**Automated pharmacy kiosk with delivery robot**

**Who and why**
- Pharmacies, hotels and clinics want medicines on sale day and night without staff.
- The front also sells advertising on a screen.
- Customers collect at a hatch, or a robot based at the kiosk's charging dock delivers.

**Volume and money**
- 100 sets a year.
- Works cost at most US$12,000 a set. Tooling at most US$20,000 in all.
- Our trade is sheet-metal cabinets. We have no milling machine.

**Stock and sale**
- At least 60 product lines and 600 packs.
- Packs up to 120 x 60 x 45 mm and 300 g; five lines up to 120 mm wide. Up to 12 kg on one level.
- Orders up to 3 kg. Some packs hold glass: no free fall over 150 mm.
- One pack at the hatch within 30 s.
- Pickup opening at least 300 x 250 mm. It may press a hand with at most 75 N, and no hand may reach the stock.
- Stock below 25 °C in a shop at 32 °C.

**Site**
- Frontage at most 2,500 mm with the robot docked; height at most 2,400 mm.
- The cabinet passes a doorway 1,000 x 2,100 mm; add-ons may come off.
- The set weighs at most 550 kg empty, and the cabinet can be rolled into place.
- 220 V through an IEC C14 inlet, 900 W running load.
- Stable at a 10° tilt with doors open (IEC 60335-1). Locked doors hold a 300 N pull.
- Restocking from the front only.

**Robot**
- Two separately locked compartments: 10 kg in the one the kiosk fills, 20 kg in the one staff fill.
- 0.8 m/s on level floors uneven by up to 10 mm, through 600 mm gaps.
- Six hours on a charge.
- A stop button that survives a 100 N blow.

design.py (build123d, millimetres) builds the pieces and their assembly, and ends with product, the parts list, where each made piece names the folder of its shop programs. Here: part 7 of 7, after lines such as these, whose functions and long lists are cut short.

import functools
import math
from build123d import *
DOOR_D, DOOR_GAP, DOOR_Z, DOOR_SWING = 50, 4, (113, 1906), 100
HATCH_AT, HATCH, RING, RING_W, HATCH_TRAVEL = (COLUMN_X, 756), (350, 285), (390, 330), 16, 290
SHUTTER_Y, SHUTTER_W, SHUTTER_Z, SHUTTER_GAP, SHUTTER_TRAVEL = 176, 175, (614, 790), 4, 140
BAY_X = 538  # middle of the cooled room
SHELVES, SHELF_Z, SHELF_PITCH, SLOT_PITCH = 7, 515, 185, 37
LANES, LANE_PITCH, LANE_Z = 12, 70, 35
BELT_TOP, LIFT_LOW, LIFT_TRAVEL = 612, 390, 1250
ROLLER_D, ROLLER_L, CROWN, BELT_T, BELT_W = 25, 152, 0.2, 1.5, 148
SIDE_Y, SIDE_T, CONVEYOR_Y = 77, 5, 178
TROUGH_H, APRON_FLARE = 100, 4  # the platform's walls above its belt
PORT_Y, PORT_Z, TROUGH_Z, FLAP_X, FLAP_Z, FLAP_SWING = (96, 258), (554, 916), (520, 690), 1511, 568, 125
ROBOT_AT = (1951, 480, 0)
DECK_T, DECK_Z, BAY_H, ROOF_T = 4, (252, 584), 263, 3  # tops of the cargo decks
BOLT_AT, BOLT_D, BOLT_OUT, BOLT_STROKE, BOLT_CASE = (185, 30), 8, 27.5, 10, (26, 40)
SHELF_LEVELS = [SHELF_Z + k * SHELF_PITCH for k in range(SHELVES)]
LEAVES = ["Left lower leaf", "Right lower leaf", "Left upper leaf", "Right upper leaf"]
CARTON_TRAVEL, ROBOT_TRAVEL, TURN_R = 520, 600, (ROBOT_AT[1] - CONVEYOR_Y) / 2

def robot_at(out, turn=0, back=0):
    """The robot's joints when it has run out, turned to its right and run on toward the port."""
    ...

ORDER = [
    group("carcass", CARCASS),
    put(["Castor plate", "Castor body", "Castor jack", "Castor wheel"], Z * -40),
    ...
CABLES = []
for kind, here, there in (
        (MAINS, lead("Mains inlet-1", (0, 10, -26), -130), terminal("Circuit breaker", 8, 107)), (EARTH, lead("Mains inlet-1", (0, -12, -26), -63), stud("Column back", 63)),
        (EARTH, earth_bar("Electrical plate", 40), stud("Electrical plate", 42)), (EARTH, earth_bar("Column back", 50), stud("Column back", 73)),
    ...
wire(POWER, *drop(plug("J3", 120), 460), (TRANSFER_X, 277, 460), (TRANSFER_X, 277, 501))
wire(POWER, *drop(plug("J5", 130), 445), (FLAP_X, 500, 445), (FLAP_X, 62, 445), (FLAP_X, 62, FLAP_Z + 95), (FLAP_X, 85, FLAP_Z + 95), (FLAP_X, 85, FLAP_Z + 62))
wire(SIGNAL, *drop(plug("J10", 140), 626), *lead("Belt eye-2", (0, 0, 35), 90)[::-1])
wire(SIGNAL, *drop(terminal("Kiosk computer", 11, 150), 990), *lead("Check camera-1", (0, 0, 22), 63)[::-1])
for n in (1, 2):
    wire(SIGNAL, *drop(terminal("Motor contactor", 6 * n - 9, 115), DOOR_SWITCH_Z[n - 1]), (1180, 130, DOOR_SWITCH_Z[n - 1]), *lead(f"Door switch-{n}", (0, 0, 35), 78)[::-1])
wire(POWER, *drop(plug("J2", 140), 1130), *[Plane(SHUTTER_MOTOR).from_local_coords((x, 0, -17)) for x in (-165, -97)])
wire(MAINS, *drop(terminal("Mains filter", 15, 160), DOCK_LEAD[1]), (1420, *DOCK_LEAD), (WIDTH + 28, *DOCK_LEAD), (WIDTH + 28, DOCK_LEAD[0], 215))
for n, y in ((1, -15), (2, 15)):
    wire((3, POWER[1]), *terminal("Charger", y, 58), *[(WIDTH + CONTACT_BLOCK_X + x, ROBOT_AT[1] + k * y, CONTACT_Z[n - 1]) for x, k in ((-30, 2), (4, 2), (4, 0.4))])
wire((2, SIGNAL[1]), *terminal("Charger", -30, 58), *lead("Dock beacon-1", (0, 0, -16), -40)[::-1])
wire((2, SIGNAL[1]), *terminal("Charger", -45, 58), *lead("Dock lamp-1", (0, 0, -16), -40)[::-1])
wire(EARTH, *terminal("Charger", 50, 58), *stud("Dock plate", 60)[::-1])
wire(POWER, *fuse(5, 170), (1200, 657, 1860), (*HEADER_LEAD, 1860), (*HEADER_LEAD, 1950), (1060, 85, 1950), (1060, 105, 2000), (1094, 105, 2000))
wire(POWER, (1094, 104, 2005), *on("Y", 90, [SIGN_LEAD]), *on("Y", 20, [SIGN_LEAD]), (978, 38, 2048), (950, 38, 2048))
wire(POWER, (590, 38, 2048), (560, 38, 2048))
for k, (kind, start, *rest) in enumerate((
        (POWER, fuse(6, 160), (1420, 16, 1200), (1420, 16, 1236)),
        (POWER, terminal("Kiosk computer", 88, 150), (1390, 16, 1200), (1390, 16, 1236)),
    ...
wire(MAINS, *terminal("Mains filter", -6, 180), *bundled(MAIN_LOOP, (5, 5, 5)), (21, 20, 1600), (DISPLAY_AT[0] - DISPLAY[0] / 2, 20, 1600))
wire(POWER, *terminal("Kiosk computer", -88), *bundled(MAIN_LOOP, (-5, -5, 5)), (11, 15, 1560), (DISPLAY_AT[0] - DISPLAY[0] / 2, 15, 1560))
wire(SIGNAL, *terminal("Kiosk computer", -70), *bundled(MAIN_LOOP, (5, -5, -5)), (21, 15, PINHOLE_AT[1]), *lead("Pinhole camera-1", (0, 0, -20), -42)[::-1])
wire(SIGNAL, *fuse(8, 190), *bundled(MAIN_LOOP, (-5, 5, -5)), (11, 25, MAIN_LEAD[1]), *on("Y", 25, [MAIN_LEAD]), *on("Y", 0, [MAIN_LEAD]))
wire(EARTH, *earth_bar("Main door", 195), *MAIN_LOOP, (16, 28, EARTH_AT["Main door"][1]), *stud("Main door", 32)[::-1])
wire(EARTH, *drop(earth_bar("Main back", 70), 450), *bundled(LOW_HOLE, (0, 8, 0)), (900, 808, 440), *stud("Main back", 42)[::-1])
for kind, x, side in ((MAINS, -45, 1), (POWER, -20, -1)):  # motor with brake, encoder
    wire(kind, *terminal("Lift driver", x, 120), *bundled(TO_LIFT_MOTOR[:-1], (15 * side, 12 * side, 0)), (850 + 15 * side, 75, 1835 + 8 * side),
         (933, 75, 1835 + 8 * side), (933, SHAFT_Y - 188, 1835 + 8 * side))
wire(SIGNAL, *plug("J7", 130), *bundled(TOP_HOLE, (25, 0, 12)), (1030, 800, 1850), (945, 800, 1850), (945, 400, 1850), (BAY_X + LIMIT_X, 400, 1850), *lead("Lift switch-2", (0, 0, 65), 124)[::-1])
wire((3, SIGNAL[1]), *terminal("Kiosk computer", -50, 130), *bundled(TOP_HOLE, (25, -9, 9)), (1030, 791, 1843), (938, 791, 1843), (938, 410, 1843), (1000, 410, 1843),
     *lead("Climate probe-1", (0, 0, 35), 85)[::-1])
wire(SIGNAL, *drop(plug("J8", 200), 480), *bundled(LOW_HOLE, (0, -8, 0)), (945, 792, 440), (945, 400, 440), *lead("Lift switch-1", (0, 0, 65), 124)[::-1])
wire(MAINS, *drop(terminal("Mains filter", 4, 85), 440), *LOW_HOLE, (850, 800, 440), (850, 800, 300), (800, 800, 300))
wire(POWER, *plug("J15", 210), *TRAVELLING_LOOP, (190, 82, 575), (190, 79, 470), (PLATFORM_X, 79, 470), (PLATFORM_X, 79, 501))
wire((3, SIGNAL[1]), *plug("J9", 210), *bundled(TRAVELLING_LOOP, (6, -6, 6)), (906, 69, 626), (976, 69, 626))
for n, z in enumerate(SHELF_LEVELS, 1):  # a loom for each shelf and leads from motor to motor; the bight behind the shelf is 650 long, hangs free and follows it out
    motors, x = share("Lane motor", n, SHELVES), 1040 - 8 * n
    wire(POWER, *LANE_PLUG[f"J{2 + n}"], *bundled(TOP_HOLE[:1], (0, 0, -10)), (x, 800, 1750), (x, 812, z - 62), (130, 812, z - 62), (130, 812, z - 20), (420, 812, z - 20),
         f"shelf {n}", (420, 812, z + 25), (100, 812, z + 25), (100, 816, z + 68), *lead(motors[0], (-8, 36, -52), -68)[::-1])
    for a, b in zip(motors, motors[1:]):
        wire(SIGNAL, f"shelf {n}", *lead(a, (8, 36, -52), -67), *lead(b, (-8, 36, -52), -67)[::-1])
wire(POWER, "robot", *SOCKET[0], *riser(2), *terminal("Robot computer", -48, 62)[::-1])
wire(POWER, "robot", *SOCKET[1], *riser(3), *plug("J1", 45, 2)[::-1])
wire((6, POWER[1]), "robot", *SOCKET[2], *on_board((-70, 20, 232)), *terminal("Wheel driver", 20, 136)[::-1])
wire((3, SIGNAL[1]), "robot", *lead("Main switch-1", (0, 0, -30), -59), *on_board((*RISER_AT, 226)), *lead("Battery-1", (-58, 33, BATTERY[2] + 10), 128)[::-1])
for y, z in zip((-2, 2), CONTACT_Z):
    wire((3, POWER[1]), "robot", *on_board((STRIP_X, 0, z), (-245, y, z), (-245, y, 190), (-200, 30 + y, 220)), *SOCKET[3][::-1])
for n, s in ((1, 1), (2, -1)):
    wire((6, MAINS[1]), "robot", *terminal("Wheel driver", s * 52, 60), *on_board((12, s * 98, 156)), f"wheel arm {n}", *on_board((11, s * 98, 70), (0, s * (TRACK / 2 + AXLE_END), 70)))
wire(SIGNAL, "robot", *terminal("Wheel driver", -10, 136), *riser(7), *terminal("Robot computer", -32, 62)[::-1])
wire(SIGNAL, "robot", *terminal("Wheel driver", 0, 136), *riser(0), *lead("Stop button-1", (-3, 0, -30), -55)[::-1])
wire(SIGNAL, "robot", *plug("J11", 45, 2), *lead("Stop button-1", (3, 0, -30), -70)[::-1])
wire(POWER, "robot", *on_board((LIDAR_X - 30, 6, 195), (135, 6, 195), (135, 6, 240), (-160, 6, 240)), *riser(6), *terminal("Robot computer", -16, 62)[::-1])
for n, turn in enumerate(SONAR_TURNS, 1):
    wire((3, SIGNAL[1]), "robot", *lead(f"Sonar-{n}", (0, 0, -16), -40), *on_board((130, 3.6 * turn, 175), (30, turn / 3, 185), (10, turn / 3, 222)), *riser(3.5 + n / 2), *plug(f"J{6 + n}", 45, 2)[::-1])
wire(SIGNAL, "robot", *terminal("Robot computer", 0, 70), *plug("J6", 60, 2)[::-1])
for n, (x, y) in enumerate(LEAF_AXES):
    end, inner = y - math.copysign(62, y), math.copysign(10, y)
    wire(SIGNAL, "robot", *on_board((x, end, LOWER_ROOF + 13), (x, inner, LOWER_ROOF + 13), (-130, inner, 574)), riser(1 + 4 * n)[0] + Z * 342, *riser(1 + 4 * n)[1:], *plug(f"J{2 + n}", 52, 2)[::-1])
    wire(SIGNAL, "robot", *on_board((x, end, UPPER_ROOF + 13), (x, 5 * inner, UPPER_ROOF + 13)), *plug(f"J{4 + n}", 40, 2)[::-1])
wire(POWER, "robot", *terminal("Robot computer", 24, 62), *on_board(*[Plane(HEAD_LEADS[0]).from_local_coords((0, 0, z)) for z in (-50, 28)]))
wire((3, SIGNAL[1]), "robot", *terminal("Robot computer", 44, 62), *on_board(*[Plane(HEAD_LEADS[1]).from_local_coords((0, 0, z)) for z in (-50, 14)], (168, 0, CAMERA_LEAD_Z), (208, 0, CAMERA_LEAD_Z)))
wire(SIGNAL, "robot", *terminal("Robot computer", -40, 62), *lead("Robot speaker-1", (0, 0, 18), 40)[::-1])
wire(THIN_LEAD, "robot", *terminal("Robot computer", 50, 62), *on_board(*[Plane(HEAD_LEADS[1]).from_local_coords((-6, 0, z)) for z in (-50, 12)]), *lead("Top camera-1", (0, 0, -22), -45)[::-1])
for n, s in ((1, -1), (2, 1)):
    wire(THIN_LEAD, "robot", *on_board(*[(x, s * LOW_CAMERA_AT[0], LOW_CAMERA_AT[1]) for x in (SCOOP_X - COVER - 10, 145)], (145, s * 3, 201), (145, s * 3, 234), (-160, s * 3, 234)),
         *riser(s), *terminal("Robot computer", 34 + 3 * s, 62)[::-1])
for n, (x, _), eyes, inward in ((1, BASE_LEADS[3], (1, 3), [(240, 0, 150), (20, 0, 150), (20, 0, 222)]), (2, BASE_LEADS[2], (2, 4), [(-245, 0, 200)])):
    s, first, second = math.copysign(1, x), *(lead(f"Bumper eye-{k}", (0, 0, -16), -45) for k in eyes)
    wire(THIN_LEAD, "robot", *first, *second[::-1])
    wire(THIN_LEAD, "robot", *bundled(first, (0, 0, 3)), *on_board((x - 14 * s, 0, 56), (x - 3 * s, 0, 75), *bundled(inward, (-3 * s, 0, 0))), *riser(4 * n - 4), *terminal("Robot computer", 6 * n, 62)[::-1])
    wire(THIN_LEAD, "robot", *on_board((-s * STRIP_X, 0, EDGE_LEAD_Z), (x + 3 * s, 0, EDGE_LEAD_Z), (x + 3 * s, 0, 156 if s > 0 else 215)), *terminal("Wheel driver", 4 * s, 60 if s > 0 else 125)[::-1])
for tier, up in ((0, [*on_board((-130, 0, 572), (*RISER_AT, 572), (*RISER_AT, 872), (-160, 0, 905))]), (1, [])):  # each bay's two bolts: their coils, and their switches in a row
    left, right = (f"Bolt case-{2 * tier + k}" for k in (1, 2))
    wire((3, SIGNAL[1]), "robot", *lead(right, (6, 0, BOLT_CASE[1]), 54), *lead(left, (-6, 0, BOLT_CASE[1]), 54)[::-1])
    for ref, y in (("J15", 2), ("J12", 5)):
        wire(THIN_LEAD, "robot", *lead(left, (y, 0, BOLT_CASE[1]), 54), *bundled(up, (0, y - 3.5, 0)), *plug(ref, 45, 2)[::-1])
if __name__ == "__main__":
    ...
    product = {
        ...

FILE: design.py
        "drives": [
            {"joint": "lift", "by": ["Lift motor-1", "Lift motor sleeve-1"], "rated": 157, "peak": 314, "speed": 300, "brake": True},
            *[{"joint": name.lower(), "by": [f"{name} motor-1", f"{name} motor shaft-1"], "rated": 25, "peak": 50, "speed": 100} for name in ("Hatch", "Shutter")],
            {"joint": "side flap", "by": ["Flap motor-1", "Flap motor shaft-1"], "rated": 1, "peak": 2, "speed": 45},
            *[{"joint": name, "by": [f"Belt motor-{n}", f"Belt motor shaft-{n}"], "rated": 1, "peak": 1.2, "speed": 900} for n, name in ((1, "platform belt"), (2, "transfer belt"))],
            *[{"joint": f"wheel {n}", "by": [f"Hub stator-{n}", f"Hub rotor-{n}"], "rated": 5, "peak": 12, "speed": 655} for n in (1, 2)],
            *[{"joint": leaf.lower(), "by": [f"Leaf motor-{n}", f"Leaf motor shaft-{n}"], "rated": 1, "peak": 2, "speed": 45} for n, leaf in enumerate(LEAVES, 1)],
            *[{"joint": f"{leaf.lower()} bolt", "by": [f"Bolt case-{n}", f"Leaf bolt-{n}"], "rated": 5, "peak": 5, "speed": 100} for n, leaf in enumerate(LEAVES, 1)],
            *[{"joint": f"lane {n}", "by": [f"Lane motor-{n}", f"Lane motor shaft-{n}"], "rated": 1.5, "peak": 3, "speed": 150} for n in range(1, SHELVES * LANES + 1)],
        ],
        "tools": [{"on": "Platform bed-1", "at": [BAY_X, CONVEYOR_Y, BELT_TOP], "payload_kg": 3},
                  {"on": "Lower deck-1", "at": [ROBOT_AT[0], ROBOT_AT[1], DECK_Z[0]], "payload_kg": 10},  # the kiosk loads this bay, and staff the upper one
                  {"on": "Upper deck-1", "at": [ROBOT_AT[0], ROBOT_AT[1], DECK_Z[1]], "payload_kg": 20}],
        # Kiosk, 220 V 10 A: fused inlet > residual-current breaker > filter > both supplies, display, cooling cassette and charger.
        # Earth: inlet > stud of the column's back > earth bar > a stud each on electrical plate, welded carcass, main back and both doors; the dock's plate by the charger's cord.
        # 12 V 12.5 A, logic supply > fuse block: computer 5 A, touchscreen 3 A, sign lamps 2 A, light lines 1 A each.
        #   The computer feeds speakers and cameras, and runs the RS-485 bus to driver, boards and climate probe.
        #   On every board, the robot's too, the bus plug is a 3-way JST PH (motion board J6, lane board J2); the sensors' plugs, with 24 V on pin 1, are 3-way JST XH.
        # 24 V 14.6 A, motor supply: contactor, whose coil lies behind both door switches, so that an open door cuts every drive and drops the lift's brake. Behind it:
        #   lift driver, 15 A: lift motor (12 A peak), its brake and its encoder, by two cables over the top shelf; it is enabled only while J12 sees the hatch shut;
        #   fuse 5 A > motion board, five bridges that limit at 2 A; J2 to J5 also read their motor's current and angle sensor:
        #   J2 shutter, J3 transfer belt, J4 hatch (door loop), J5 side flap, J15 platform belt (travelling loop). Hatch and flap open only while the shutter is down;
        #   J7, J8 lift switches, J9, J10 belt eyes, J11, J12 hatch switches, J13 light curtain, which like a rise in current sends the closing hatch back;
        #   fuse 3 A > lane board, 7 rows by 12 columns: J3 to J9 shelf looms, one lane motor (1 A peak) or a wide lane's pair at a time, home read from the current; J10 ring lamp.
        # Dock: charger > contacts, 29.2 V 5 A once its probe current flows through the battery's blocking diode; beacon and lamp, 12 V.
        # Robot, 25.6 V 30 A, battery with fused outlets, worked by the main switch and charged through the rear strips: wheel driver, 2 x 15 A: hub motors with their encoders;
        #   computer: lidar, screen, loudspeaker, four cameras, bumper eyes; motion board: J2 to J5 leaf motors with their angle sensors, J7 to J10 sonars,
        #   J15 bolts, a bay for each polarity, J12 their switches.
        #   The stop button (also on J11) and both contact edges open the wheel driver's stop input, which cuts the motors and shorts their windings.
        "cables": CABLES,
        "order": sum(ORDER, []),
        "show": [
            {"move": {"lock": 90}, "seconds": 0.2},
            {"move": {"column door": DOOR_SWING}, "seconds": 0.5},
            {"move": {"main door": DOOR_SWING, "shutter": SHUTTER_TRAVEL}, "seconds": 0.5},
            {"move": {"carton": CARTON_TRAVEL, **dict.fromkeys(("platform belt", "transfer belt"), math.degrees(CARTON_TRAVEL / (ROLLER_D / 2 + BELT_T / 2)))}, "seconds": 0.8},
            {"move": {"shutter": 0, "lift": SHELF_LEVELS[-1] - BELT_TOP - TROUGH_H - 10}, "seconds": 0.9},
            {"move": {f"lane {SHELVES * LANES - LANES // 2}": 360}, "seconds": 0.5},
            {"move": {"lift": 0, "main door": 0}, "seconds": 0.8},
            {"move": {"column door": 0}, "seconds": 0.4},
            {"move": {"lock": 0, "hatch": HATCH_TRAVEL, **robot_at(ROBOT_TRAVEL)}, "seconds": 0.8},
            {"move": {"hatch": 0, **robot_at(ROBOT_TRAVEL, 180), **{f"{leaf.lower()} bolt": BOLT_STROKE for leaf in LEAVES}}, "seconds": 0.9},
            {"move": {"side flap": FLAP_SWING, **{leaf.lower(): 90 for leaf in LEAVES}}, "seconds": 0.7},
            {"move": robot_at(ROBOT_TRAVEL, 180, ROBOT_TRAVEL), "seconds": 0.8},
        ],
        "carries": [{"on": ["Shelf-4"], "newtons": 120}, {"on": ["Lower deck-1"], "newtons": 100}, {"on": ["Upper deck-1"], "newtons": 200}],
        "beside": ["Carton-1"],
        "spec": {"grams": 452000, "volts": 220, "watts": 900},  # an estimate: cabinet 400 kg, robot 48 kg, dock 4 kg
    }
